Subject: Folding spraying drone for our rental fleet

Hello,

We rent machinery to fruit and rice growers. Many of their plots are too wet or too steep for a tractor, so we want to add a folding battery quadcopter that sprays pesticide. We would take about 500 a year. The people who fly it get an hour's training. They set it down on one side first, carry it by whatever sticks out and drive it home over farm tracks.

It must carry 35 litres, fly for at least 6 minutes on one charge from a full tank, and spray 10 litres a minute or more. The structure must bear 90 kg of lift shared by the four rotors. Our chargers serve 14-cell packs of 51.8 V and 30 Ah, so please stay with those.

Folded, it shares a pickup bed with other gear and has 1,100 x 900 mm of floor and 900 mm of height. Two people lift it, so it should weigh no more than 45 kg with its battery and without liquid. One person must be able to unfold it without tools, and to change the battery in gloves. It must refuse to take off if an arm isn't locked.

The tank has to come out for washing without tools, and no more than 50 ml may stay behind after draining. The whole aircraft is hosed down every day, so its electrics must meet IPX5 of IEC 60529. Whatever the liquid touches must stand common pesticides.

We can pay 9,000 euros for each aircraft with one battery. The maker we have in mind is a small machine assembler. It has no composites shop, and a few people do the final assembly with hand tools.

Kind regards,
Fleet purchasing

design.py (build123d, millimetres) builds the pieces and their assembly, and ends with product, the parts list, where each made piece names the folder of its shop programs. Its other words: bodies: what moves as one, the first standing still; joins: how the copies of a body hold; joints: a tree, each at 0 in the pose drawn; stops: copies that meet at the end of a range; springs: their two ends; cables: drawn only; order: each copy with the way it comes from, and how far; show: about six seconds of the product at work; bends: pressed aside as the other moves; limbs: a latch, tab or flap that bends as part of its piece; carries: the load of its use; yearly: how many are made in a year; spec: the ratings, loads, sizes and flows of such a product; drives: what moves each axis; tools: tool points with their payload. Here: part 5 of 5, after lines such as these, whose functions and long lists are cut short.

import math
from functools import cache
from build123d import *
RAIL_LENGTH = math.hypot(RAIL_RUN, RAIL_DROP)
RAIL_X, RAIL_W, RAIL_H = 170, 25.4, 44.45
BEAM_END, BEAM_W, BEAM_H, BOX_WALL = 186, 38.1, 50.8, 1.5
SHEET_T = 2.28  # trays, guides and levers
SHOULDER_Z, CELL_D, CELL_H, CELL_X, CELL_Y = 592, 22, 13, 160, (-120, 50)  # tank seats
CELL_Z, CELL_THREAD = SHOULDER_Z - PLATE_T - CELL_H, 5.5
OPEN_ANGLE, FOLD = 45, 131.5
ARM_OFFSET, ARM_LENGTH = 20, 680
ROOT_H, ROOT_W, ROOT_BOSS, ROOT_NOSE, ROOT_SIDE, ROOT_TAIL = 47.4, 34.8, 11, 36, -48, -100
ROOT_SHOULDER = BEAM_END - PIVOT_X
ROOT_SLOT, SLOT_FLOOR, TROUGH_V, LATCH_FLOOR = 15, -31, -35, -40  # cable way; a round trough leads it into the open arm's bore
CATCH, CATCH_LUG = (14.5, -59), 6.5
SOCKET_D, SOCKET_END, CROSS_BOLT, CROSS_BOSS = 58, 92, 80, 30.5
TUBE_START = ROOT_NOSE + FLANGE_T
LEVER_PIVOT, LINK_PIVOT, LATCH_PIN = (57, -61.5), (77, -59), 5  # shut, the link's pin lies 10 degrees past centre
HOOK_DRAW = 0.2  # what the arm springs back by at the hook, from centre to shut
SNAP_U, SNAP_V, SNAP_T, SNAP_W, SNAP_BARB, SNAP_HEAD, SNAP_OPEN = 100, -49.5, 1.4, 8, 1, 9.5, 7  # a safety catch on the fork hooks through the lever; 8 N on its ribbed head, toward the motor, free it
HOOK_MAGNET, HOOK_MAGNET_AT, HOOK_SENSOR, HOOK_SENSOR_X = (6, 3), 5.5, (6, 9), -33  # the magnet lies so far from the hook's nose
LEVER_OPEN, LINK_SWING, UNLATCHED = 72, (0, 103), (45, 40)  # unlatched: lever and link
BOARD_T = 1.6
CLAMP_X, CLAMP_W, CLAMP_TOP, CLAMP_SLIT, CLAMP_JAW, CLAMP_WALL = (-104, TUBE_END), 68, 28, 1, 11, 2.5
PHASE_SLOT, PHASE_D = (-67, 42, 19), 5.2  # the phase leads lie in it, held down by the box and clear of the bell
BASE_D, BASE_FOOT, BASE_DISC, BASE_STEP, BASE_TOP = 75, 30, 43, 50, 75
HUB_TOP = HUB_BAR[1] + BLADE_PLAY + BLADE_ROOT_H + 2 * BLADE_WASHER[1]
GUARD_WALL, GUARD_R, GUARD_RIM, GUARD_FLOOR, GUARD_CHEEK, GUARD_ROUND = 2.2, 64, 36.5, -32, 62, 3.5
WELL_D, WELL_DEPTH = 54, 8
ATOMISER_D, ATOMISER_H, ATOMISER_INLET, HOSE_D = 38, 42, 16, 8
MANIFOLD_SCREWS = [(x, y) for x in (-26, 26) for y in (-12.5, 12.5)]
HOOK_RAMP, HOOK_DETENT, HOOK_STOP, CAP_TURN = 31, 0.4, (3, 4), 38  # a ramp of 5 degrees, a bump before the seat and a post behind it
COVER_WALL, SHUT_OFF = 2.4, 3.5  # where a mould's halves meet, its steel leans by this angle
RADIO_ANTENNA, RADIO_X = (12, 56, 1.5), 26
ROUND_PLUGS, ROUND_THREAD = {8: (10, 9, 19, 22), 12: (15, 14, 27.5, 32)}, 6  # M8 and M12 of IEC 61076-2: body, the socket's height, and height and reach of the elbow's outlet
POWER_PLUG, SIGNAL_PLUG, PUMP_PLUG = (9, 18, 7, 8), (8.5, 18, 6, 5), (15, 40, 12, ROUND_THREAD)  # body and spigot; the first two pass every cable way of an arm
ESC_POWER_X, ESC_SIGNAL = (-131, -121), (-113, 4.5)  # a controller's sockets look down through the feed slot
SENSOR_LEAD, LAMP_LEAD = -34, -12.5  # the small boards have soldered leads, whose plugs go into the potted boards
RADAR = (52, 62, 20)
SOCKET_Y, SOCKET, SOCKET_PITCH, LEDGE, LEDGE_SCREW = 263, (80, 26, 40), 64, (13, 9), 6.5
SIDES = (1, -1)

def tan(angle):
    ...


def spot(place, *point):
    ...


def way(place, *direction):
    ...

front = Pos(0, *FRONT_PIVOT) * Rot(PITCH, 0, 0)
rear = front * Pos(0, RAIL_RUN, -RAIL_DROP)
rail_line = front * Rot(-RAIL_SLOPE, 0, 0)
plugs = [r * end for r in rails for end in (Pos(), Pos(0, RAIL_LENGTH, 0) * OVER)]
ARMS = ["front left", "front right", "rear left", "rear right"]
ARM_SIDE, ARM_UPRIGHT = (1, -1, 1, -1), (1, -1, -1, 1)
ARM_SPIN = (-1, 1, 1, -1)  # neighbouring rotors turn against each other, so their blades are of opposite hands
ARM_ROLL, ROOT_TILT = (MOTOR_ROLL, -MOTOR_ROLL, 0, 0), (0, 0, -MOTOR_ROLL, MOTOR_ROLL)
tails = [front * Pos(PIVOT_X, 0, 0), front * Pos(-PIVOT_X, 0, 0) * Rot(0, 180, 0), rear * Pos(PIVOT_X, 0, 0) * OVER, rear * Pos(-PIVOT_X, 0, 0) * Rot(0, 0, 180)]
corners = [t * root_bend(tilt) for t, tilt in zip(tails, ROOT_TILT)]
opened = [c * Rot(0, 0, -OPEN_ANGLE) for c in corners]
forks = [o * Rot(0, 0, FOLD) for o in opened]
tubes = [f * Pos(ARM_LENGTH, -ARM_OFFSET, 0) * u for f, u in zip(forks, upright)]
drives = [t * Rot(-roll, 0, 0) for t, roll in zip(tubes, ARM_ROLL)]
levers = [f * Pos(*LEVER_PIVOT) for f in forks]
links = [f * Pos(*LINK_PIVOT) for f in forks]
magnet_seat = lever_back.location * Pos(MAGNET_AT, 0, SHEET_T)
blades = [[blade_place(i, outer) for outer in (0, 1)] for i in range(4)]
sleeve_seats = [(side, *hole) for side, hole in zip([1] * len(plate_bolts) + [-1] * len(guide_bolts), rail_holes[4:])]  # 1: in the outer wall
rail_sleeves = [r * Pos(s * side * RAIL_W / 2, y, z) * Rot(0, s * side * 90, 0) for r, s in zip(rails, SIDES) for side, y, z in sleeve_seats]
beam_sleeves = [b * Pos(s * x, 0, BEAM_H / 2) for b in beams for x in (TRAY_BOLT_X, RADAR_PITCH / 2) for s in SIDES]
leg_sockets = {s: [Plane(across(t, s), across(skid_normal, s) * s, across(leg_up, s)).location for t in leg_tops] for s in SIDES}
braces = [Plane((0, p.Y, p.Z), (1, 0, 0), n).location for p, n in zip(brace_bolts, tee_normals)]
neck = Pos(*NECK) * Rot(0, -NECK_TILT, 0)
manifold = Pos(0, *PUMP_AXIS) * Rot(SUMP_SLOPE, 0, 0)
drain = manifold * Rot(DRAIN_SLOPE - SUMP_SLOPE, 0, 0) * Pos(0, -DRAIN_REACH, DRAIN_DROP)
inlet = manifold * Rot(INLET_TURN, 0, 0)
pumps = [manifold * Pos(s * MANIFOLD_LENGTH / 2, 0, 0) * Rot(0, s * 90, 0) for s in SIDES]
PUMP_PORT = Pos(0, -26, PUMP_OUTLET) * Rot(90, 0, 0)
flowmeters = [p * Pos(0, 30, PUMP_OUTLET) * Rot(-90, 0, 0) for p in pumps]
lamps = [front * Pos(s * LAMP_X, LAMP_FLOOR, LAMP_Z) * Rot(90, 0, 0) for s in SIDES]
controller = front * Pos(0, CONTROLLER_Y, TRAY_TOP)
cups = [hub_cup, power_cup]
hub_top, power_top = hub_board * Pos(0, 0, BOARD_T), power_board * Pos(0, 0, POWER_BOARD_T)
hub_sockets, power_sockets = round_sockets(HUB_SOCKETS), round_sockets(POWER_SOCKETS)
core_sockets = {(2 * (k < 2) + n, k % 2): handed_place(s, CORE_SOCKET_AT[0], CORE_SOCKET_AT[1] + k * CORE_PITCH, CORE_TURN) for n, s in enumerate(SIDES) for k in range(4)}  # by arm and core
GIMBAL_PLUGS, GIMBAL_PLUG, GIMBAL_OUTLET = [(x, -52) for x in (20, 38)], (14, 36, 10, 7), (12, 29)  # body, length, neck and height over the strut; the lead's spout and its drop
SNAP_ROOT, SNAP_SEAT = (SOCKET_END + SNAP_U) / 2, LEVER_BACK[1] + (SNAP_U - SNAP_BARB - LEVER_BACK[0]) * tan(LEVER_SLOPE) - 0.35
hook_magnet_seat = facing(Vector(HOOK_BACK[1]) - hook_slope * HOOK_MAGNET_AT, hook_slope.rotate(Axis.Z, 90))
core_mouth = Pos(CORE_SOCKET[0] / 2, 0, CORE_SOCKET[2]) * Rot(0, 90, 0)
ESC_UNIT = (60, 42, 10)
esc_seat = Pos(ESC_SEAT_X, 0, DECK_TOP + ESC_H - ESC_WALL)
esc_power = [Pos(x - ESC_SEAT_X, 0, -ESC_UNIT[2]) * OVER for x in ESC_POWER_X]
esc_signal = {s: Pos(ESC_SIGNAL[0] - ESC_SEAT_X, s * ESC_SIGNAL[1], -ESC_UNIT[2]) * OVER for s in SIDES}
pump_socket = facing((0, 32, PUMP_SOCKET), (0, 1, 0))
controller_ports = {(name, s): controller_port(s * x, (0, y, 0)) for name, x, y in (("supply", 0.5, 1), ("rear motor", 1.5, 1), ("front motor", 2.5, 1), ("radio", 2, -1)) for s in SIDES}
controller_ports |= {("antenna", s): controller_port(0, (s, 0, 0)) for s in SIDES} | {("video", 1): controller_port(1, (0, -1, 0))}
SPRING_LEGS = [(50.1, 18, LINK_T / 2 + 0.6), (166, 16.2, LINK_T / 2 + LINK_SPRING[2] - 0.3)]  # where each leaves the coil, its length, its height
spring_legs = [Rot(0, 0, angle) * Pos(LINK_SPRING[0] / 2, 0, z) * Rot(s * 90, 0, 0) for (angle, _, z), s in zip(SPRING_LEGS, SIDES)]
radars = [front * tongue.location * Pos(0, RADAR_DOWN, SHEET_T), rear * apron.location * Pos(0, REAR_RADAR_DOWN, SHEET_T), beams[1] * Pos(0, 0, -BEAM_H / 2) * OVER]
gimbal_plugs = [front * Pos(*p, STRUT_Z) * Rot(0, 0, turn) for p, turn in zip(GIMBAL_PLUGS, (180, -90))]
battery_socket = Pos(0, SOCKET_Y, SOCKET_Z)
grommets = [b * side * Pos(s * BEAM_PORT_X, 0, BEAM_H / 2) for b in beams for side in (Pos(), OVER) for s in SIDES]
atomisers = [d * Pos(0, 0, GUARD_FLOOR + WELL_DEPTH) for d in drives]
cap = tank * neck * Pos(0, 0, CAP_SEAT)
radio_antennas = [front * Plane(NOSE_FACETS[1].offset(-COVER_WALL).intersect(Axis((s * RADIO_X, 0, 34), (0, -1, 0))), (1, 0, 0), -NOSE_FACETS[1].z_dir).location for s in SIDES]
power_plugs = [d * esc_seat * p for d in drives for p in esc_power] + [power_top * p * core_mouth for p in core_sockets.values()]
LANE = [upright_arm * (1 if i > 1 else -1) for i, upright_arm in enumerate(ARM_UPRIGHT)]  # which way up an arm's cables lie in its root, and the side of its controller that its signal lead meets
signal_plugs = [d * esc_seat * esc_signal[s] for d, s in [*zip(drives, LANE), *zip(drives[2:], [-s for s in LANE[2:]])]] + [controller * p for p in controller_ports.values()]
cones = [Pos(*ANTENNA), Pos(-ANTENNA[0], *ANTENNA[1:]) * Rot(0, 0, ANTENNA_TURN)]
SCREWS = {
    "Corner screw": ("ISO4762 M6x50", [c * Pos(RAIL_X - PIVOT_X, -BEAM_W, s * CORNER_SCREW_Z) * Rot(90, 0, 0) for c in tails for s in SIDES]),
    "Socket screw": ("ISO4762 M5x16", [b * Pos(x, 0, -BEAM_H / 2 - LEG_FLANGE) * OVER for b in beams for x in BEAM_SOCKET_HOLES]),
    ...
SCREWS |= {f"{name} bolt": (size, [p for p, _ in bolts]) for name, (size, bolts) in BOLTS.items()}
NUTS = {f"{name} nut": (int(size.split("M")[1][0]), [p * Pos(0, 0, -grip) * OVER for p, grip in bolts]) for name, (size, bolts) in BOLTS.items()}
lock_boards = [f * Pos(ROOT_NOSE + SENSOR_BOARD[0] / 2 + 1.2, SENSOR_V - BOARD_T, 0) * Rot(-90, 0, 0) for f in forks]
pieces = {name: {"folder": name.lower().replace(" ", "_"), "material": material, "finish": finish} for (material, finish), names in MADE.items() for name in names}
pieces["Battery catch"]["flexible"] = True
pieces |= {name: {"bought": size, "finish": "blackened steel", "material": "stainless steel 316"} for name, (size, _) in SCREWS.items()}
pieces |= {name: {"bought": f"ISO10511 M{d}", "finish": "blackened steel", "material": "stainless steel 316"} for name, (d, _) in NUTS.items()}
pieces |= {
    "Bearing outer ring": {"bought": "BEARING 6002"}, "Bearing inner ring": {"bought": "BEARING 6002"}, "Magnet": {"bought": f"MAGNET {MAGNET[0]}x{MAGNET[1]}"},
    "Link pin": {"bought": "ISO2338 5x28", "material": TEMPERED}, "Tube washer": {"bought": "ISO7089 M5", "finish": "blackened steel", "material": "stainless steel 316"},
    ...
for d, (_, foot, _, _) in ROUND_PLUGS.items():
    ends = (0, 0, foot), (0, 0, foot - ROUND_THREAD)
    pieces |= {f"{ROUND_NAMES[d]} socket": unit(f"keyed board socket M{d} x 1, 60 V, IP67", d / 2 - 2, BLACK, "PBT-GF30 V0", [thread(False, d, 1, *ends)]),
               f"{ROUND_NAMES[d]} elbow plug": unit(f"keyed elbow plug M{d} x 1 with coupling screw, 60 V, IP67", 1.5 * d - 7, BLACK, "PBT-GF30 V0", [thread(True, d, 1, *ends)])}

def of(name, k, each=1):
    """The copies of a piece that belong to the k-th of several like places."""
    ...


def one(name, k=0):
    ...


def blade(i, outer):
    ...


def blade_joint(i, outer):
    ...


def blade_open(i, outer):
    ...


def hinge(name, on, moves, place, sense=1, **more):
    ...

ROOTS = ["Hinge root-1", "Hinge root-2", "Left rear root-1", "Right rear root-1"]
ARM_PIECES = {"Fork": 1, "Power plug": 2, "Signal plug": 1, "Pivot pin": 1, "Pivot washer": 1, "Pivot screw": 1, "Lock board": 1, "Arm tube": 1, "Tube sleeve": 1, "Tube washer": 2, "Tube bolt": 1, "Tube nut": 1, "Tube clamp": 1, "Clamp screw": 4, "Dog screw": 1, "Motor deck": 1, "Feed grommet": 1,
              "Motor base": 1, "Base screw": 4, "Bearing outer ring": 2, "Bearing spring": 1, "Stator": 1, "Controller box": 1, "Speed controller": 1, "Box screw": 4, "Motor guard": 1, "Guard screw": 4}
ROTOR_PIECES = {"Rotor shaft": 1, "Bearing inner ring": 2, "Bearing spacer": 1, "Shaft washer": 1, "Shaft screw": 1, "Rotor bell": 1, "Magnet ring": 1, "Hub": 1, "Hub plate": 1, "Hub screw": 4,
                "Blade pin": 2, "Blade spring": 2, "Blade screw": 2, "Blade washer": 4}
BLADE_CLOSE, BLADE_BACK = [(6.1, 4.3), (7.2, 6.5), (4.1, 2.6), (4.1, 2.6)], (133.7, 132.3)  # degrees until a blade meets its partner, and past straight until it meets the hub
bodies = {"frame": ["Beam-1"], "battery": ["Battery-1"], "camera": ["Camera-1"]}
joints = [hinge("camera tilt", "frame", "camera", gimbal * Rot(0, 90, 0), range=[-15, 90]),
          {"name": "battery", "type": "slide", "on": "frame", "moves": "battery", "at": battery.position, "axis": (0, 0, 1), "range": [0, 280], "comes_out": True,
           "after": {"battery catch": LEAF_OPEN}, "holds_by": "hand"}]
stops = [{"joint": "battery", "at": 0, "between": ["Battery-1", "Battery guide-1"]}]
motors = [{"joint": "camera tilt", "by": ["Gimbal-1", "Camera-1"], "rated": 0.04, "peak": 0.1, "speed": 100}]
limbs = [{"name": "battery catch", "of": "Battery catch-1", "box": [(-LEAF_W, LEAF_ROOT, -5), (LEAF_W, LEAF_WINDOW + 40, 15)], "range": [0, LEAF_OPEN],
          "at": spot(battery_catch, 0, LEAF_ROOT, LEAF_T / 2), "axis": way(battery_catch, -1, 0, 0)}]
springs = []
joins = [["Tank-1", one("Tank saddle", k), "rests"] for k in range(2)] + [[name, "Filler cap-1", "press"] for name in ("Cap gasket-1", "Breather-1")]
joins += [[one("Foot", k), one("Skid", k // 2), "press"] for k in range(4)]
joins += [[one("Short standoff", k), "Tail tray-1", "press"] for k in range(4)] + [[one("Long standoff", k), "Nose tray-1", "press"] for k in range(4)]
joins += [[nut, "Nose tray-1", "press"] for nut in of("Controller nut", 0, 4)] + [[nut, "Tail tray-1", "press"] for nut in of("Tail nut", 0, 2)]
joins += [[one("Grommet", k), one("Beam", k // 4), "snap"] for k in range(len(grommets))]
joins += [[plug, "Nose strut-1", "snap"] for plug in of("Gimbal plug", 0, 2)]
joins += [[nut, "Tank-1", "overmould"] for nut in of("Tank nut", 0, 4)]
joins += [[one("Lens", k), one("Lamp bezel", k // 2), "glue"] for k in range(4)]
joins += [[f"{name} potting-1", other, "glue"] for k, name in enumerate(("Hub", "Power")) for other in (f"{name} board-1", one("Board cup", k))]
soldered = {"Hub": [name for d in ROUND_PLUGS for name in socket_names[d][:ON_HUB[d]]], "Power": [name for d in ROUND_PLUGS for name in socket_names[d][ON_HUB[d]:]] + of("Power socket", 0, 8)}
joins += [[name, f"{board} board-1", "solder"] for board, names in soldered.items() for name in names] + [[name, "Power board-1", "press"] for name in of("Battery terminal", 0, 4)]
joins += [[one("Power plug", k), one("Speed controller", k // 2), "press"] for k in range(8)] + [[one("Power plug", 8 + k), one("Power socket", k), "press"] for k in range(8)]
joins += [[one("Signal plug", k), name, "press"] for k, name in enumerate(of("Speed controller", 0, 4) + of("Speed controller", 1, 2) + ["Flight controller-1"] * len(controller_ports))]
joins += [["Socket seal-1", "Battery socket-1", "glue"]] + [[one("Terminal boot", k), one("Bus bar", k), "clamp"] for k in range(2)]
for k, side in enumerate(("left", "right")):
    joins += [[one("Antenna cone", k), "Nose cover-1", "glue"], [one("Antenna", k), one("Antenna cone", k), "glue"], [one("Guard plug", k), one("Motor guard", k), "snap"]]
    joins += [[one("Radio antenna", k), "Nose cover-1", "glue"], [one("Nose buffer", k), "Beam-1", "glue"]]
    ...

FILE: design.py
for i, name in enumerate(ARMS):
    arm, lever, link, catch, rotor, fold = (f"{name} {part}" for part in ("arm", "lever", "link", "catch", "rotor", "fold"))
    bodies[arm] = [c for piece, each in ARM_PIECES.items() for c in of(piece, i, each)] + (of("Guard plug", i) if i < 2 else of("Atomiser", i - 2) + of("Atomiser screw", i - 2, 2) + of("Signal plug", i + 2))
    bodies[rotor] = [c for piece, each in ROTOR_PIECES.items() for c in of(piece, i, each)]
    bodies |= {lever: [one(piece, i) for piece in ("Lever", "Magnet", "Lever sleeve", "Lever bolt", "Lever nut", "Link spring")], link: [one(piece, i) for piece in ("Link", "Link pin", "Hook magnet")]}
    unfolded = {fold: FOLD}
    keeper = [one("Cradle", i), one("Arm tube", i)] if i < 2 else [one("Link", i), one("Catch bolt", i)]
    joints += [hinge(fold, "frame", arm, corners[i], -1, range=[0, FOLD], after={catch: SNAP_OPEN, lever: UNLATCHED[0], link: UNLATCHED[1]}, holds_by=keeper),
               hinge(lever, arm, lever, levers[i], -1, range=[0, LEVER_OPEN], after={catch: SNAP_OPEN, link: UNLATCHED[1]}, holds_by=[one("Fork", i), one("Lever", i)]),
               hinge(link, lever, link, links[i], range=LINK_SWING),
               hinge(rotor, arm, rotor, drives[i], ARM_SPIN[i], after=unfolded)]
    stops += [{"joint": fold, "at": at_end, "between": [one("Fork", i), ROOTS[i]]} for at_end in (0, FOLD)]
    stops += [{"joint": lever, "at": at_end, "between": [one("Lever", i), one("Fork", i)]} for at_end in (0, LEVER_OPEN)]
    stops += [{"joint": link, "at": at_end, "between": [one("Link", i), one(piece, i)]} for at_end, piece in zip(LINK_SWING, ("Lever sleeve", "Lever"))]
    limbs.append({"name": catch, "of": one("Fork", i), "box": [(SNAP_ROOT, SNAP_SEAT - 5, -SNAP_W), (SNAP_U + SNAP_HEAD + 1, SNAP_V + 0.3, SNAP_W)], "range": [0, SNAP_OPEN],
                  "at": spot(forks[i], SNAP_ROOT, SNAP_V - SNAP_T / 2, 0), "axis": way(forks[i], 0, 0, 1)})
    springs.append({"copy": one("Link spring", i)} | {end: [body, spot(links[i] * leg, 0, 0, size[1])] for end, body, leg, size in zip(("from", "to"), (lever, link), spring_legs, SPRING_LEGS)})
    # 0.159 N m/A: 70 A give 11.1 N m without end and 107 A the peak. Hovering at 72 kg takes 10 N m (63 A) at 1800 rpm; the peak lifts 290 N at 2300 rpm, on 46 of the 51.8 V
    motors.append({"joint": rotor, "by": of("Stator", i) + of("Magnet ring", i), "rated": 11, "peak": 17, "speed": 14100})
    for outer in (0, 1):
        bodies[blade_joint(i, outer)] = [blade(i, outer)]
        joints.append(hinge(blade_joint(i, outer), rotor, blade_joint(i, outer), blades[i][outer], ARM_UPRIGHT[i] * (1 if outer else -1), after=unfolded,
                            range=[-BLADE_CLOSE[i][outer], blade_open(i, outer) + BLADE_BACK[outer]], holds_by=[one("Blade washer", 4 * i + 2 * outer), blade(i, outer)]))
    joins += [[bush, ROOTS[i], "press"] for bush in of("Pivot bush", i, 2)] + [[one(piece, i), ROOTS[i], "glue"] for piece in ("Hook sensor", "Hinge pad")]
    joins += [[one("Bearing outer ring", 2 * i), one("Motor base", i), "press"]] + [[r, one("Rotor shaft", i), "press"] for r in of("Bearing inner ring", i, 2)]
    joins += [[pin, one("Hub", i), "press"] for pin in of("Blade pin", i, 2)]
    joins += [[one(a, i), one(b, i), how] for a, b, how in (("Link pin", "Link", "press"), ("Magnet", "Lever", "glue"), ("Lock board", "Fork", "glue"), ("Arm tube", "Fork", "glue"), ("Tube clamp", "Arm tube", "clamp"),
                                                            ("Hook magnet", "Link", "glue"), ("Feed grommet", "Motor deck", "press"),
                                                            ("Stator", "Motor base", "glue"), ("Magnet ring", "Rotor bell", "glue"), ("Speed controller", "Controller box", "glue"))]
joints += [hinge(f"{side} atomiser", f"rear {side} arm", f"{side} disc", atomisers[2 + k]) for k, side in enumerate(("left", "right"))]


WIDEST_BEND = 45


def bent(body, *points):
    """Stations of a cable that runs straight from corner to corner, and rounds each as widely as its neighbours allow."""
    legs = [b - a for a, b in zip(points, points[1:])]
    ways = [leg.normalized() for leg in legs]
    turns = [0, *[tan(a.get_angle(b) / 2) for a, b in zip(ways, ways[1:])], 0]
    radii = [leg.length / max(a + b, leg.length / WIDEST_BEND) for leg, a, b in zip(legs, turns, turns[1:])]
    stations = [(points[0], ways[0])]
    for corner, turn, before, after, r in zip(points[1:], turns[1:], ways, ways[1:], map(min, radii, radii[1:])):
        crown = [(corner + (after - before).normalized() * r * (math.hypot(1, turn) - 1), (before + after).normalized())] if turn > tan(25) else []
        stations += [(corner - before * r * turn, before), *crown, (corner + after * r * turn, after)]
    stations += [(points[-1], ways[-1])]
    return [[body, *station] for k, station in enumerate(stations) if not k or (station[0] - stations[k - 1][0]).length > 0.1]


def run(d, stations, finish="black rubber"):
    return {"d": d, "finish": finish, "through": stations}


def via(place, side, *points):
    return [spot(place, side * x, y, z) for x, y, z in points]


def from_plug(place, plug, straight):
    """A straight plug's end, and the first corner of its lead."""
    return [spot(place, 0, 0, plug[1] + k * straight) for k in (0, 1)]


def from_elbow(top, socket, straight):
    d, place = socket
    return [spot(top * place, ROUND_PLUGS[d][3] + k * straight, 0, ROUND_PLUGS[d][2]) for k in (0, 1)]


def under_rail(side, x, *ys):
    return via(rail_line, side, *[(x, y, -RAIL_H / 2 - 3.2) for y in ys])

# An arm's cables, each with its diameter; x and y in the beam's port; y and z in the root; the stretch on each side of the pivot that bends freely; and v and z beside the cross bolt.
LANES = {"plus": (5.2, (-134, -16), (-17, 4.3), 16, (-12.5, 4.3)), "minus": (5.2, (-132, -22.5), (-24, 4.3), 19, (-27.5, 5)), "signal": (3, (-132, -14.5), (-16.5, -3), 17, (-13.5, -3)),
         "hose": (HOSE_D, (-132, -22), (-25, -3), 23, (-29, -3)), "lock": (2.5, (-128, -13), (-12, 0.5), 10, (-4, 0))}
# In the tube they lie in a loose coil, at least 50 mm longer than the straight way: it swells to take up the 50 mm that opening the arm sets free, and lets the plugs be drawn out at the controller.
COIL_U, COIL_R, COIL_PHASE = (135, 470), 10, {"plus": 45, "minus": 135, "hose": 225, "signal": 315}


def in_lane(i, place, *points):
    return [spot(place, x, y, LANE[i] * z) for x, y, z in points]


def to_hinge(i, name, end, *points):
    """From the points on the frame through the beam's port, above or below as end says, to the pivot."""
    _, port, (y, z), free, _ = LANES[name]
    return bent("frame", *points, *in_lane(i, tails[i], *[(*port, end)] * bool(end), (*port, z), (ROOT_TAIL, y, z), *[(ROOT_SHOULDER, y, z)] * bool(ROOT_TILT[i])), *in_lane(i, corners[i], (-free, y, z)))


def coil(i, name):
    turns, arm = 3 if i > 1 else 3.5, f"{ARMS[i]} arm"
    count, stations = round(4 * turns), []
    for k in range(count + 1):
        angle, rise = math.radians(COIL_PHASE[name] + 90 * k), (COIL_U[1] - COIL_U[0]) / count
        point = Vector(COIL_U[0] + k * rise, COIL_R * math.cos(angle) - ARM_OFFSET, COIL_R * math.sin(angle))
        heading = Vector(2 * rise / math.pi, -COIL_R * math.sin(angle), COIL_R * math.cos(angle))
        here, on = in_lane(i, forks[i], point, point + heading.normalized())
        stations.append([arm, here, on - here])
    return stations


def along_arm(i, name, *points):
    """From the pivot past the cross bolt and through the coil to the points at the drive."""
    _, _, lane, free, bolt = LANES[name]
    arm, wound = f"{ARMS[i]} arm", coil(i, name)
    start = bent(arm, *in_lane(i, forks[i], (free, *lane), (TUBE_START + 4, *lane), (CROSS_BOLT - 8, *bolt), (CROSS_BOLT + 12, *bolt)))
    return start + wound[:-1] + bent(arm, wound[-1][1], wound[-1][1] + wound[-1][2] * 14, *points)


def at_drive(i, *points):
    return [spot(drives[i], x, LANE[i] * y, z) for x, y, z in points]


# Rails. 51.8 V from the battery (switch, fuse and protection in the pack; 200 A rated, 400 A peak) through the socket and a bus bar for each pole to the power board's 250 A terminals.
#   The pack reports charge, cell voltages and temperature on its CAN lead.
#   From the board: two cores of 10 AWG, with a single-pole plug at each end, to each speed controller (50 A, 100 A peak); 20 AWG behind 3 A fuses to each pump (1.2 A) and to the hub board (0.6 A).
#   Each speed controller drives its stator by three 10 AWG leads (70 A, 107 A peak); the rear ones give their atomisers 3.5 A from a fused outlet, and their speed. The motors have no brake or encoder.
# Propulsion shares no signal: each speed controller has a screened lead of its own from an isolated port of the flight controller, with PWM out and telemetry back.
# One CAN bus at 250 kbit/s serves all else: pumps, radars, gimbal, battery and hub board. Its transceivers bear 60 V, and the flight controller's port is isolated.
# 12 V, four rails of 1 A from the hub board, each fused: two for the flight controller alone, by a lead each; one for front radar, gimbal and lamps; one for the rear radars and the 5 V converter.
# 5 V, 0.2 A from the hub board: eight lock sensors. 3.3 V: four load cells. Each pump's driver feeds and reads its flowmeter.
# The camera's video goes by Ethernet to the flight controller, whose radio has two antennas in the nose.
# There is no stop button: the pack's switch cuts all drives. Arming needs every hook on its catch and every lever shut: an arm's two sensors lie in series.
# The ties that hold the leads to the rails and the lock leads to their boards, the hoses' clips, and the small in-line plug between hook sensor and lock lead are left out
HERE, AHEAD, BACK, RISE, FALL, ALONG = Pos(), (0, -1, 0), (0, 1, 0), (0, 0, 1), (0, 0, -1), (1, 0, 0)
ESC_FLOOR = esc_seat.position.Z - ESC_UNIT[2]
cables = []
for i, name in enumerate(ARMS):
    s, arm, k = ARM_SIDE[i], f"{name} arm", i % 2
    for core, (lane, colour) in enumerate((("plus", "red rubber"), ("minus", "black rubber"))):
        plug = power_top * core_sockets[i, core] * core_mouth
        if i < 2:
            feed = to_hinge(i, lane, 62 + 6 * core, *from_plug(plug, POWER_PLUG, 42 + 8 * core), *via(rear, s, (111 + 8 * core, -9 - 7 * core, 46), (112 + 8 * core, -12 - 7 * core, -24)),
                            *under_rail(s, 178 - 6 * core, RAIL_LENGTH - 14 - 8 * core, 78 + 12 * core), *via(front, s, (160 - 6 * core, 50 + 6 * core, -68 - 6 * core), (104 - 3 * core, 34 + 6 * core, -66 - 6 * core)))
        else:
            feed = to_hinge(i, lane, 0, *from_plug(plug, POWER_PLUG, 20.5 + 2.5 * core))
        end = from_plug(drives[i] * esc_seat * esc_power[1 - core], POWER_PLUG, 16)[::-1]
        cables.append(run(LANES[lane][0], feed + along_arm(i, lane, *at_drive(i, (-175, -3, 0) if core else (-170, 5, -9), (ESC_POWER_X[1 - core], 0, 11 * core - 12)), *end), colour))
    if i < 2:
        command = to_hinge(i, "signal", -58, *from_plug(controller * controller_ports["front motor", s], SIGNAL_PLUG, 18), *via(front, s, (52, -8, 58)))
        lock = to_hinge(i, "lock", -66, *from_elbow(hub_top, hub_sockets["front lock", s], 12))
    else:
        command = to_hinge(i, "signal", -50, *from_plug(controller * controller_ports["rear motor", s], SIGNAL_PLUG, 34), *via(front, s, (60, 8, 8), (132, 12, -24)), *under_rail(s, 166, 26, RAIL_LENGTH - 70), *via(rear, s, (156, -44, -34), (104, -26, -46)))
        lock = to_hinge(i, "lock", 44, *from_elbow(power_top, power_sockets["rear lock", s], 9), *via(rear, s, (69, 56, 59), (86, 6, 59)))
    cables.append(run(LANES["signal"][0], command + along_arm(i, "signal", *at_drive(i, (-150, 13, -6)), *from_plug(drives[i] * esc_seat * esc_signal[LANE[i]], SIGNAL_PLUG, 40)[::-1])))
    _, _, lane, free, bolt = LANES["lock"]  # its slack is a hairpin beside the cross bolt
    hairpin = in_lane(i, forks[i], (free, *lane), (TUBE_START + 4, *lane), (CROSS_BOLT - 12, *bolt), (124, -3.5, 2), (124, -7, -16), (72, -9, -16), (52, -31, -13))
    cables.append(run(LANES["lock"][0], lock + bent(arm, *hairpin, spot(lock_boards[i], SENSOR_LEAD, 0, BOARD_T + 1))))
    cables.append(run(2, bent("frame", *in_lane(i, corners[i], (HOOK_SENSOR_X, SLOT_FLOOR + 1.2, 2.5)), *in_lane(i, tails[i], (ROOT_TAIL - 14, SLOT_FLOOR + 1.5, 2.5), (-146, -28, 2.5), (-146, -10, 2.5), (-122, -10.5, 2.5)))))  # plugs into the lock lead
    cables += [run(PHASE_D, bent(arm, *via(drives[i], 1, (-96, y, ESC_FLOOR), (-80, y, CLAMP_TOP + PHASE_D / 2 + 0.1), (-55, y, CLAMP_TOP + PHASE_D / 2 + 0.1), (-48, y, BASE_STEP - 4)))) for y in (-5.5, 0, 5.5)]
for k, s in enumerate(SIDES):
    i, arm = 2 + k, f"{ARMS[2 + k]} arm"
    cables += [
        run(HOSE_D, to_hinge(i, "hose", -62, *via(flowmeters[k], 1, (0, 0, 60), (0, 0, 88)), *via(HERE, s, (54, 140, 280), (56, 268, 280))) +
            along_arm(i, "hose", *at_drive(i, (-130, -10, -9), (-60, 0, GUARD_FLOOR + WELL_DEPTH + ATOMISER_INLET), (-ATOMISER_D / 2, 0, GUARD_FLOOR + WELL_DEPTH + ATOMISER_INLET)))),
        run(3, bent(arm, *from_plug(drives[i] * esc_seat * esc_signal[-LANE[i]], SIGNAL_PLUG, 17), *at_drive(i, (ESC_SIGNAL[0], -ESC_SIGNAL[1], 6), (-ATOMISER_D / 2, 0, 6)))),
        run(5, bent("frame", *from_plug(pumps[k] * pump_socket, PUMP_PLUG, 40), *via(HERE, s, (66, 140, 282), (66, 258, 282)), *via(rear, s, (96, -14, -60), (100, -14, 66)), *from_elbow(power_top, power_sockets["pump", s], 38)[::-1])),
        run(3, bent("frame", *via(manifold, s, (65, 62, 0), (81, 62, 0), (81, 25.5, 0)))),  # from the flowmeter into its pump
        run(3, bent("frame", *via(lamps[k], 1, (0, LAMP_LEAD, -COVER_WALL - BOARD_T), (0, LAMP_LEAD, -22)), *via(front, s, (98, -76, 6)), *from_elbow(hub_top, hub_sockets["lamp", s], 26)[::-1])),
        run(3, bent("frame", *via(cones[k], 1, (0, 0, -38), (0, 0, -74)), *via(front, s, (104, 0, 50), (88, -70, 62), (65, -76, 62)), *from_plug(controller * controller_ports["antenna", s], SIGNAL_PLUG, 13)[::-1])),
        run(3, bent("frame", *via(HERE, s, (CELL_X + 8, CELL_Y[1] - 7.5, CELL_Z + 4), (177, 24, CELL_Z + 3), (177, -148, CELL_Z + 3), (135, -185, CELL_Z + 3)), *via(front, s, (122, 8, 36), (102, 2, 68)),
                    *from_elbow(hub_top, hub_sockets["load cells", s], 26)[::-1])),
        run(3, bent("frame", *via(HERE, s, (CELL_X + 5, CELL_Y[0] - 10, CELL_Z + 4), (171, -146, CELL_Z + 3), (154, -164, CELL_Z + 3)))),  # joins the other cell's lead
        run(2, bent("frame", spot(radio_antennas[k], 0, 0, RADIO_ANTENNA[2]), *from_plug(controller * controller_ports["radio", s], SIGNAL_PLUG, 20)[::-1])),
        run(4, bent("frame", *from_plug(controller * controller_ports["supply", s], SIGNAL_PLUG, 19), *from_elbow(hub_top, hub_sockets["flight controller", s], 17)[::-1]))]
cables += [
    run(3, bent("frame", *via(battery_socket, 1, (0, SOCKET[1] / 2, 29)), *from_elbow(power_top, power_sockets["battery data", 1], 9)[::-1])),
    run(5, bent("frame", *from_elbow(power_top, power_sockets["trunk", 1], 98), *via(rear, 1, (128, -23, 60), (122, -26, -20)), *under_rail(1, 160.5, RAIL_LENGTH - 30, 84), *via(front, 1, (128, 44, -44), (98, 14, 4), (62, 2, 80)),
                *from_elbow(hub_top, hub_sockets["trunk", 1], 19)[::-1])),
    run(4, bent("frame", *via(radars[0], 1, (0, 0, 0), (0, 0, -16)), *via(front, -1, (46, -104, -48), (52, -92, 4), (86, -100, 8)), *from_elbow(hub_top, hub_sockets["nose unit", -1], 24)[::-1])),
    run(4, bent("frame", *via(gimbal_plugs[1], 1, (0, 0, SHEET_T + GIMBAL_PLUG[3]), (0, 0, 36)), *via(front, 1, (86, -100, 8)), *from_elbow(hub_top, hub_sockets["nose unit", 1], 24)[::-1])),
    run(4, bent("frame", *via(gimbal_plugs[0], 1, (0, 0, SHEET_T + GIMBAL_PLUG[3]), (0, 0, 26)), *via(front, 1, (36, -110, -2), (36, -143, 6)), *from_plug(controller * controller_ports["video", 1], SIGNAL_PLUG, 19)[::-1])),
    *[run(4, bent("frame", *via(plug, 1, *[(x, y, -GIMBAL_OUTLET[1]) for x, y in ((GIMBAL_OUTLET[0], 0), (reach, 0), (reach, side))]))) for plug, reach, side in zip(gimbal_plugs, (26, 32), (18, -17))],
    run(4, bent("frame", *via(radars[1], 1, (0, 0, 0), (0, 0, -22)), *via(rear, 1, (40, 70, -4), (40, 100, 6)), *from_elbow(power_top, power_sockets["tail radar", 1], 15)[::-1])),
    run(4, bent("frame", *via(radars[2], 1, (0, -RADAR[1] / 2, 10), (0, -RADAR[1] / 2 - 20, 10)), *via(rear, -1, (42, 74, -30), (40, 100, 0)), *from_elbow(power_top, power_sockets["tail radar", -1], 15)[::-1]))]


def put(names, place=HERE, heading=RISE, travel=60):
    return {"put": [names] if isinstance(names, str) else names, "from": way(place, *heading).normalized(), "travel": travel}


def fasten(name, *numbers):
    """Screws or nuts, each along its own axis."""
    return [put(one(name, n), (SCREWS | NUTS)[name][1][n], travel=float(SCREWS[name][0].split("x")[1]) + 3 if name in SCREWS else 14) for n in numbers]


def bolt(name, *numbers):
    return fasten(f"{name} bolt", *numbers) + fasten(f"{name} nut", *numbers)


def group(name, first, *steps):
    return {"group": name, "steps": [{"put": [first]}, *steps]}


def several(k, each):
    return range(k * each, (k + 1) * each)


def elbows(board):
    return [name.replace("socket", "elbow plug") for name in soldered[board] if not name.startswith("Power")]


def root_steps(i):
    return [put(ROOTS[i], tails[i], ALONG, 70), put(one("Pivot bush", 2 * i), corners[i], RISE, 20), put(one("Pivot bush", 2 * i + 1), corners[i], FALL, 20), *bolt("Catch", i),
            put(one("Hook sensor", i), corners[i], BACK, 45), put(one("Hinge pad", i), opened[i], ALONG, 10)]


def arm_steps(i):
    d, f, name, k = drives[i], forks[i], ARMS[i], i - 2
    lower, upper = (of("Bearing outer ring", 2 * i + n) + of("Bearing inner ring", 2 * i + n) for n in (0, 1))
    nozzle = [put(of("Guard plug", i), d, FALL, 20)] if i < 2 else []
    return [
        group(f"{name} link", one("Link", i), put(one("Hook magnet", i), links[i] * hook_magnet_seat, RISE, 10), put(one("Link spring", i), f, RISE, 15)),
        group(f"{name} lever", one("Lever", i), put(one("Magnet", i), levers[i] * magnet_seat, RISE, 20), put(f"@{name} link", f, (-1, 0, 0), 60), put(one("Link pin", i), f, RISE, 32)),
        group(f"{name} bell", one("Rotor bell", i), put(one("Magnet ring", i), d, FALL, 40)),
        group(f"{name} box", one("Controller box", i), put(one("Speed controller", i), d, FALL, 40),
              put(of("Power plug", i, 2) + of("Signal plug", i) + of("Signal plug", i + 2) * (i > 1), d, FALL, 25)),
        group(f"{name} motor", one("Motor base", i), put(lower, d, FALL, 20), put(of("Bearing spacer", i) + of("Bearing spring", i), d, RISE, 40), put(upper, d, RISE, 20),
              put(one("Stator", i), d, RISE, 40), put(one("Rotor shaft", i), d, RISE, 50), put(one("Shaft washer", i), d, FALL, 10), *fasten("Shaft screw", i)),
        *([group(f"{name} guard", one("Motor guard", i), *nozzle)] if i < 2 else
          [group(f"{name} guard", one("Motor guard", i), put(of("Atomiser", k) + of("Atomiser disc", k), d, FALL, 55), *fasten("Atomiser screw", *several(k, 2)))]),
        group(f"{name} arm", one("Fork", i), put(one("Arm tube", i), f, ALONG, 100), put(one("Tube sleeve", i), tubes[i], RISE, 65),
              *[put(washer, tubes[i], side, 10) for washer, side in zip(of("Tube washer", i, 2), (RISE, FALL))], *bolt("Tube", i), put(one("Lock board", i), f, (-1, 0, 0), 150), put(one("Lever sleeve", i), f, RISE, 30),
              {"put": [f"@{name} lever"], "path": [way(f, -SNAP_BARB - 0.3, 0, 0), way(f, 0, -40, 0)]}, *bolt("Lever", i), put(one("Tube clamp", i), d, ALONG, 80), *fasten("Dog screw", i),
              put(one("Motor deck", i), d, RISE, 20), *fasten("Clamp screw", *several(i, 4)), put(one("Feed grommet", i), d, RISE, 20), put(f"@{name} box", d, RISE, 20), *fasten("Box screw", *several(i, 4)), put(f"@{name} motor", d, RISE, 30), *fasten("Base screw", *several(i, 4)),
              put(f"@{name} bell", d, RISE, 60), put(f"@{name} guard", d, FALL, 100), *fasten("Guard screw", *several(i, 4))),
        {"put": [f"@{name} arm"], "path": [way(f, 50, 0, 0), way(f, 0, -90, 0)]},
        put(one("Pivot pin", i), tubes[i], RISE, 75), put(one("Pivot washer", i), tubes[i], FALL, 10), *fasten("Pivot screw", i)]


def propeller_steps(i):
    d, washers = drives[i], of("Blade washer", i, 4)
    return [group(f"{ARMS[i]} propeller", one("Hub", i), put(of("Blade pin", i, 2), d, FALL, 35), put(of("Blade spring", i, 2), d, RISE, 25), put(washers[::2], d, RISE, 25),
                  *[put(blade(i, outer), d, RISE, 25) for outer in (0, 1)], put(washers[1::2], d, RISE, 10), put(one("Hub plate", i), d, RISE, 10), *fasten("Blade screw", *several(i, 2))),
            put(f"@{ARMS[i]} propeller", d, RISE, 8), *fasten("Hub screw", *several(i, 4))]


order = [{"put": ["Beam-1"]}, *root_steps(0), *root_steps(1)]
for k, side in enumerate(("Left", "Right")):
    order += [group(f"rail {k + 1}", f"{side} rail-1", *[put(one("Rail plug", n), plugs[n], AHEAD, 60) for n in several(k, 2)], *bolt("Plug", *several(k, 4))), put(f"@rail {k + 1}", front, BACK, 20), *fasten("Corner screw", *several(k, 2))]
order += [group("rear beam", "Beam-2", *root_steps(2), *root_steps(3)), put("@rear beam", rear, BACK, 20), *fasten("Corner screw", *range(4, 8))]
for k, (s, side) in enumerate(zip(SIDES, ("Left", "Right"))):
    order += [put(of(f"{side} leg socket", 0, 2), front, FALL, 20), *fasten("Socket screw", *[4 * beam + 2 * k + n for beam in (0, 1) for n in (0, 1)]),
              group(f"skid {k + 1}", one("Skid", k), *[{"put": [foot], "along": one("Skid", k)} for foot in of("Foot", k, 2)]), put(f"@skid {k + 1}", leg_sockets[s][0], FALL, 50), *bolt("Leg", *several(k, 2)),
              group(f"side {k + 1}", f"{side} side plate-1", put(of("Load cell", k, 2), travel=10), *fasten("Cell screw", *several(k, 2)), put(one("Tank saddle", k), travel=10), *fasten("Saddle screw", *several(k, 2)),
                    put([one("Cradle", k), one("Cradle", k + 2)], heading=(s, 0, 0), travel=10), *bolt("Cradle", *several(k, 2), *several(k + 2, 2))),
              *[put(one("Rail sleeve", n), rail_sleeves[n], RISE, RAIL_W) for n in several(k, len(sleeve_seats))],
              put(f"@side {k + 1}", heading=(s, 0, 0), travel=20), *bolt("Side plate", *several(k, 3)), *[put(name, heading=(-s, 0, 0), travel=20) for name in [one("Battery guide", k)] + ["Battery catch-1"] * (s < 0)], *bolt("Guide", *several(k, 2))]
for k, name in enumerate(("Front brace-1", "Rear brace-1")):
    order += [put([one("Tee half A", 2 * k), one("Tee half B", 2 * k + 1)], braces[k], FALL, 25), put(name, braces[k], RISE, 25), put([one("Tee half B", 2 * k), one("Tee half A", 2 * k + 1)], braces[k], RISE, 25),
              *bolt("Brace", *several(k, 2)), *bolt("Tee", *several(k, 2))]
order += [
    put(of("Beam sleeve", 0, len(beam_sleeves)), front, RISE, BEAM_H), *[put(of("Grommet", k, 2), grommets[2 * k], RISE, 10) for k in range(4)],
    group("Hub card", "Hub board-1", put(soldered["Hub"], hub_top, RISE, 10)), group("Power card", "Power board-1", put(soldered["Power"] + of("Battery terminal", 0, 4), power_top, RISE, 10)),
    *[group(f"{name} module", one("Board cup", k), put(f"@{name} card", cups[k], RISE, 15), {"put": [f"{name} potting-1"], "in_place": "poured"}) for k, name in enumerate(("Hub", "Power"))],
    group("avionics", "Nose tray-1", put(of("Long standoff", 0, 4) + of("Controller nut", 0, 4), front, FALL, 30),
          put("Nose strut-1", front, BACK, 110), put("Radar-1", radars[0], RISE, 10), *fasten("Radar screw", 0, 1),
          put(["Gimbal-1", "Camera-1"], front, BACK, 100), *fasten("Gimbal screw", 0, 1), put(of("Gimbal plug", 0, 2), front, FALL, 15),
          put("Flight controller-1", front, RISE, 30), *fasten("Controller screw", *range(4))),
    put("@avionics", front, AHEAD, 60), *bolt("Tray", 0, 1), *bolt("Strut", 0, 1), *[put(one("Signal plug", k), signal_plugs[k], RISE, 7) for k in range(6, len(signal_plugs))],
    put("@Hub module", front, RISE, 10), *fasten("Board screw", *range(4)), put(elbows("Hub"), hub_top, RISE, 10), put(of("Nose buffer", 0, 2), front, RISE, 10),
    *[group(f"lamp {k + 1}", one("Lamp bezel", k), put(of("Lens", k, 2), lamps[k], RISE, 10)) for k in range(2)],
    *[group(f"antenna {k + 1}", one("Antenna cone", k), put(one("Antenna", k), heading=FALL, travel=60)) for k in range(2)],
    group("nose", "Nose cover-1", *[put(f"@lamp {k + 1}", front, AHEAD, 90) for k in range(2)], put(of("Lamp board", 0, 2), front, BACK, 30), *fasten("Lamp screw", *range(4)), *[put(f"@antenna {k + 1}", travel=30) for k in range(2)],
          put(of("Radio antenna", 0, 2), front, BACK, 200)),
    put("@nose", front, AHEAD, 220), *fasten("Nose screw", *range(4)),
    group("tail", "Tail tray-1", put(of("Short standoff", 0, 4) + of("Tail nut", 0, 2), rear, FALL, 12), put("Battery socket-1", travel=10), *fasten("Battery socket screw", 0, 1), put("Socket seal-1", travel=20), put("Radar-2", radars[1], RISE, 10), *fasten("Radar screw", 2, 3)),
    put("@tail", rear, RISE, 20), *bolt("Tray", 2, 3), put("Radar-3", rear, FALL, 20), *fasten("Terrain radar screw", 0, 1), put("@Power module", rear, RISE, 20), *fasten("Board screw", *range(4, 8)),
    put(of("Bus bar", 0, 2), travel=10), *fasten("Bus screw", *range(8)), put(of("Terminal boot", 0, 2), travel=20),
    put(elbows("Power"), power_top, RISE, 10), *[put(one("Power plug", k), power_plugs[k], RISE, 10) for k in range(8, 16)], put("Tail cover-1", rear, RISE, 80), *fasten("Tail screw", 0, 1),
    group("cap", "Filler cap-1", put("Cap gasket-1", neck, FALL, 30), put("Breather-1", neck, RISE, 15)),
    group("outlet", "Tank outlet-1", put("Port gasket-1", drain, RISE, 10), put("O-ring-3", inlet, FALL, 10)),
    *[{"group": f"pump {k + 1}", "steps": [{"put": of("Pump", k) + of("Pump impeller", k)}, put(one("O-ring", k), pumps[k], FALL, 10)]} for k in range(2)],
    group("pumps", "Manifold-1", put("Outlet strainer-1", inlet, FALL, 45), *[put(f"@pump {k + 1}", pumps[k], RISE, 22) for k in range(2)],
          put(["Drain plug-1", "Drain cock-1"], pumps[0] * PUMP_PORT, RISE, 10), put(of("Flowmeter", 0, 2), flowmeters[0], RISE, 12)),
    group("tank", "Tank-1", put(of("Tank nut", 0, 4), manifold, FALL, 22), put("@outlet", drain, FALL, 20), {"put": ["Outlet nut-1"], "path": [way(drain, 0, 0, 40), (-60, 20, 360), way(neck, 0, 0, 170)]},
          put("@pumps", inlet, FALL, 25), *[put(one("Manifold spacer", n), manifold, (0, y, 0), 20) for n, (_, y) in enumerate(MANIFOLD_SCREWS)], *fasten("Manifold screw", *range(4)),
          put("Filler strainer-1", neck, RISE, 70), put("@cap", neck, RISE, 30) | {"turn": {"at": cap.position, "axis": way(cap, *RISE), "angle": CAP_TURN}}),
    put("@tank", travel=480), *[{"put": of("Pump plug", k), "path": [way(pumps[k] * pump_socket, 0, 0, 10), (s * 200, 0, 0)]} for k, s in enumerate(SIDES)],
    *[step for i in range(4) for step in arm_steps(i)], *[step for i in (2, 3, 0, 1) for step in propeller_steps(i)], put("Battery-1", travel=280)]


def all_arms(**moves):
    return {f"{name} {joint}": value for name in ARMS for joint, value in moves.items()}


def hooked(lever):
    """The link's angle at which its hook lies on the catch, with the lever so far open."""
    pivot, pin, catch = Vector(LEVER_PIVOT), Vector(LINK_PIVOT), Vector(CATCH)
    return lever + (catch - pivot - (pin - pivot).rotate(Axis.Z, -lever)).get_signed_angle(catch - pin)


show = [{"move": all_arms(catch=SNAP_OPEN), "seconds": 0.1}, {"move": all_arms(lever=UNLATCHED[0], link=UNLATCHED[1]), "seconds": 0.3}, {"move": all_arms(fold=FOLD), "seconds": 1.6},
        *[{"move": all_arms(lever=a, link=hooked(a)), "seconds": 0.15} for a in (40, 20, 10, 0)], {"move": all_arms(catch=0, fold=FOLD + math.degrees(HOOK_DRAW / CATCH[1])), "seconds": 0.1},
        {"move": {blade_joint(i, outer): blade_open(i, outer) for i in range(4) for outer in (0, 1)}, "seconds": 1}, {"light": True, "seconds": 0.2},
        {"move": all_arms(rotor=1440) | {f"{side} {part}": 2160 for side in ("left", "right") for part in ("pump", "atomiser")} | {"camera tilt": 60}, "seconds": 3, "steady": True}]

product = {
    "name": "Folding 35 L crop-spraying quadcopter",
    "yearly": 500,
    "pieces": pieces,
    "bodies": bodies,
    "joins": joins,
    "joints": joints,
    "stops": stops,
    "limbs": limbs,
    "springs": springs,
    "bends": [[one("Hinge pad", i), one("Fork", i)] for i in range(4)] + [["Socket seal-1", "Battery-1"]],
    "drives": motors,
    "tools": [{"on": "Tank-1", "at": (0, -30, 500), "payload_kg": 35}],
    "cables": cables,
    "order": order,
    "show": show,
    "carries": [{"on": of("Tank saddle", 0, 2), "newtons": 345}],
    "spec": {
        "size": [730, 940, 790], "grams": 36000, "volts": 51.8, "watts": 10400,
        "flows": [{"of": "water", "bar": 2, "in": drain.position, "out": spot(f, 0, 0, 56), "bore": 6} for f in flowmeters],
        "loads": [{"on": one("Hub", i), "newtons": 220, "way": way(drives[i], *RISE), "at": spot(drives[i], 0, 0, HUB_TOP)} for i in range(4)],  # 90 kg on four rotors
    },
}
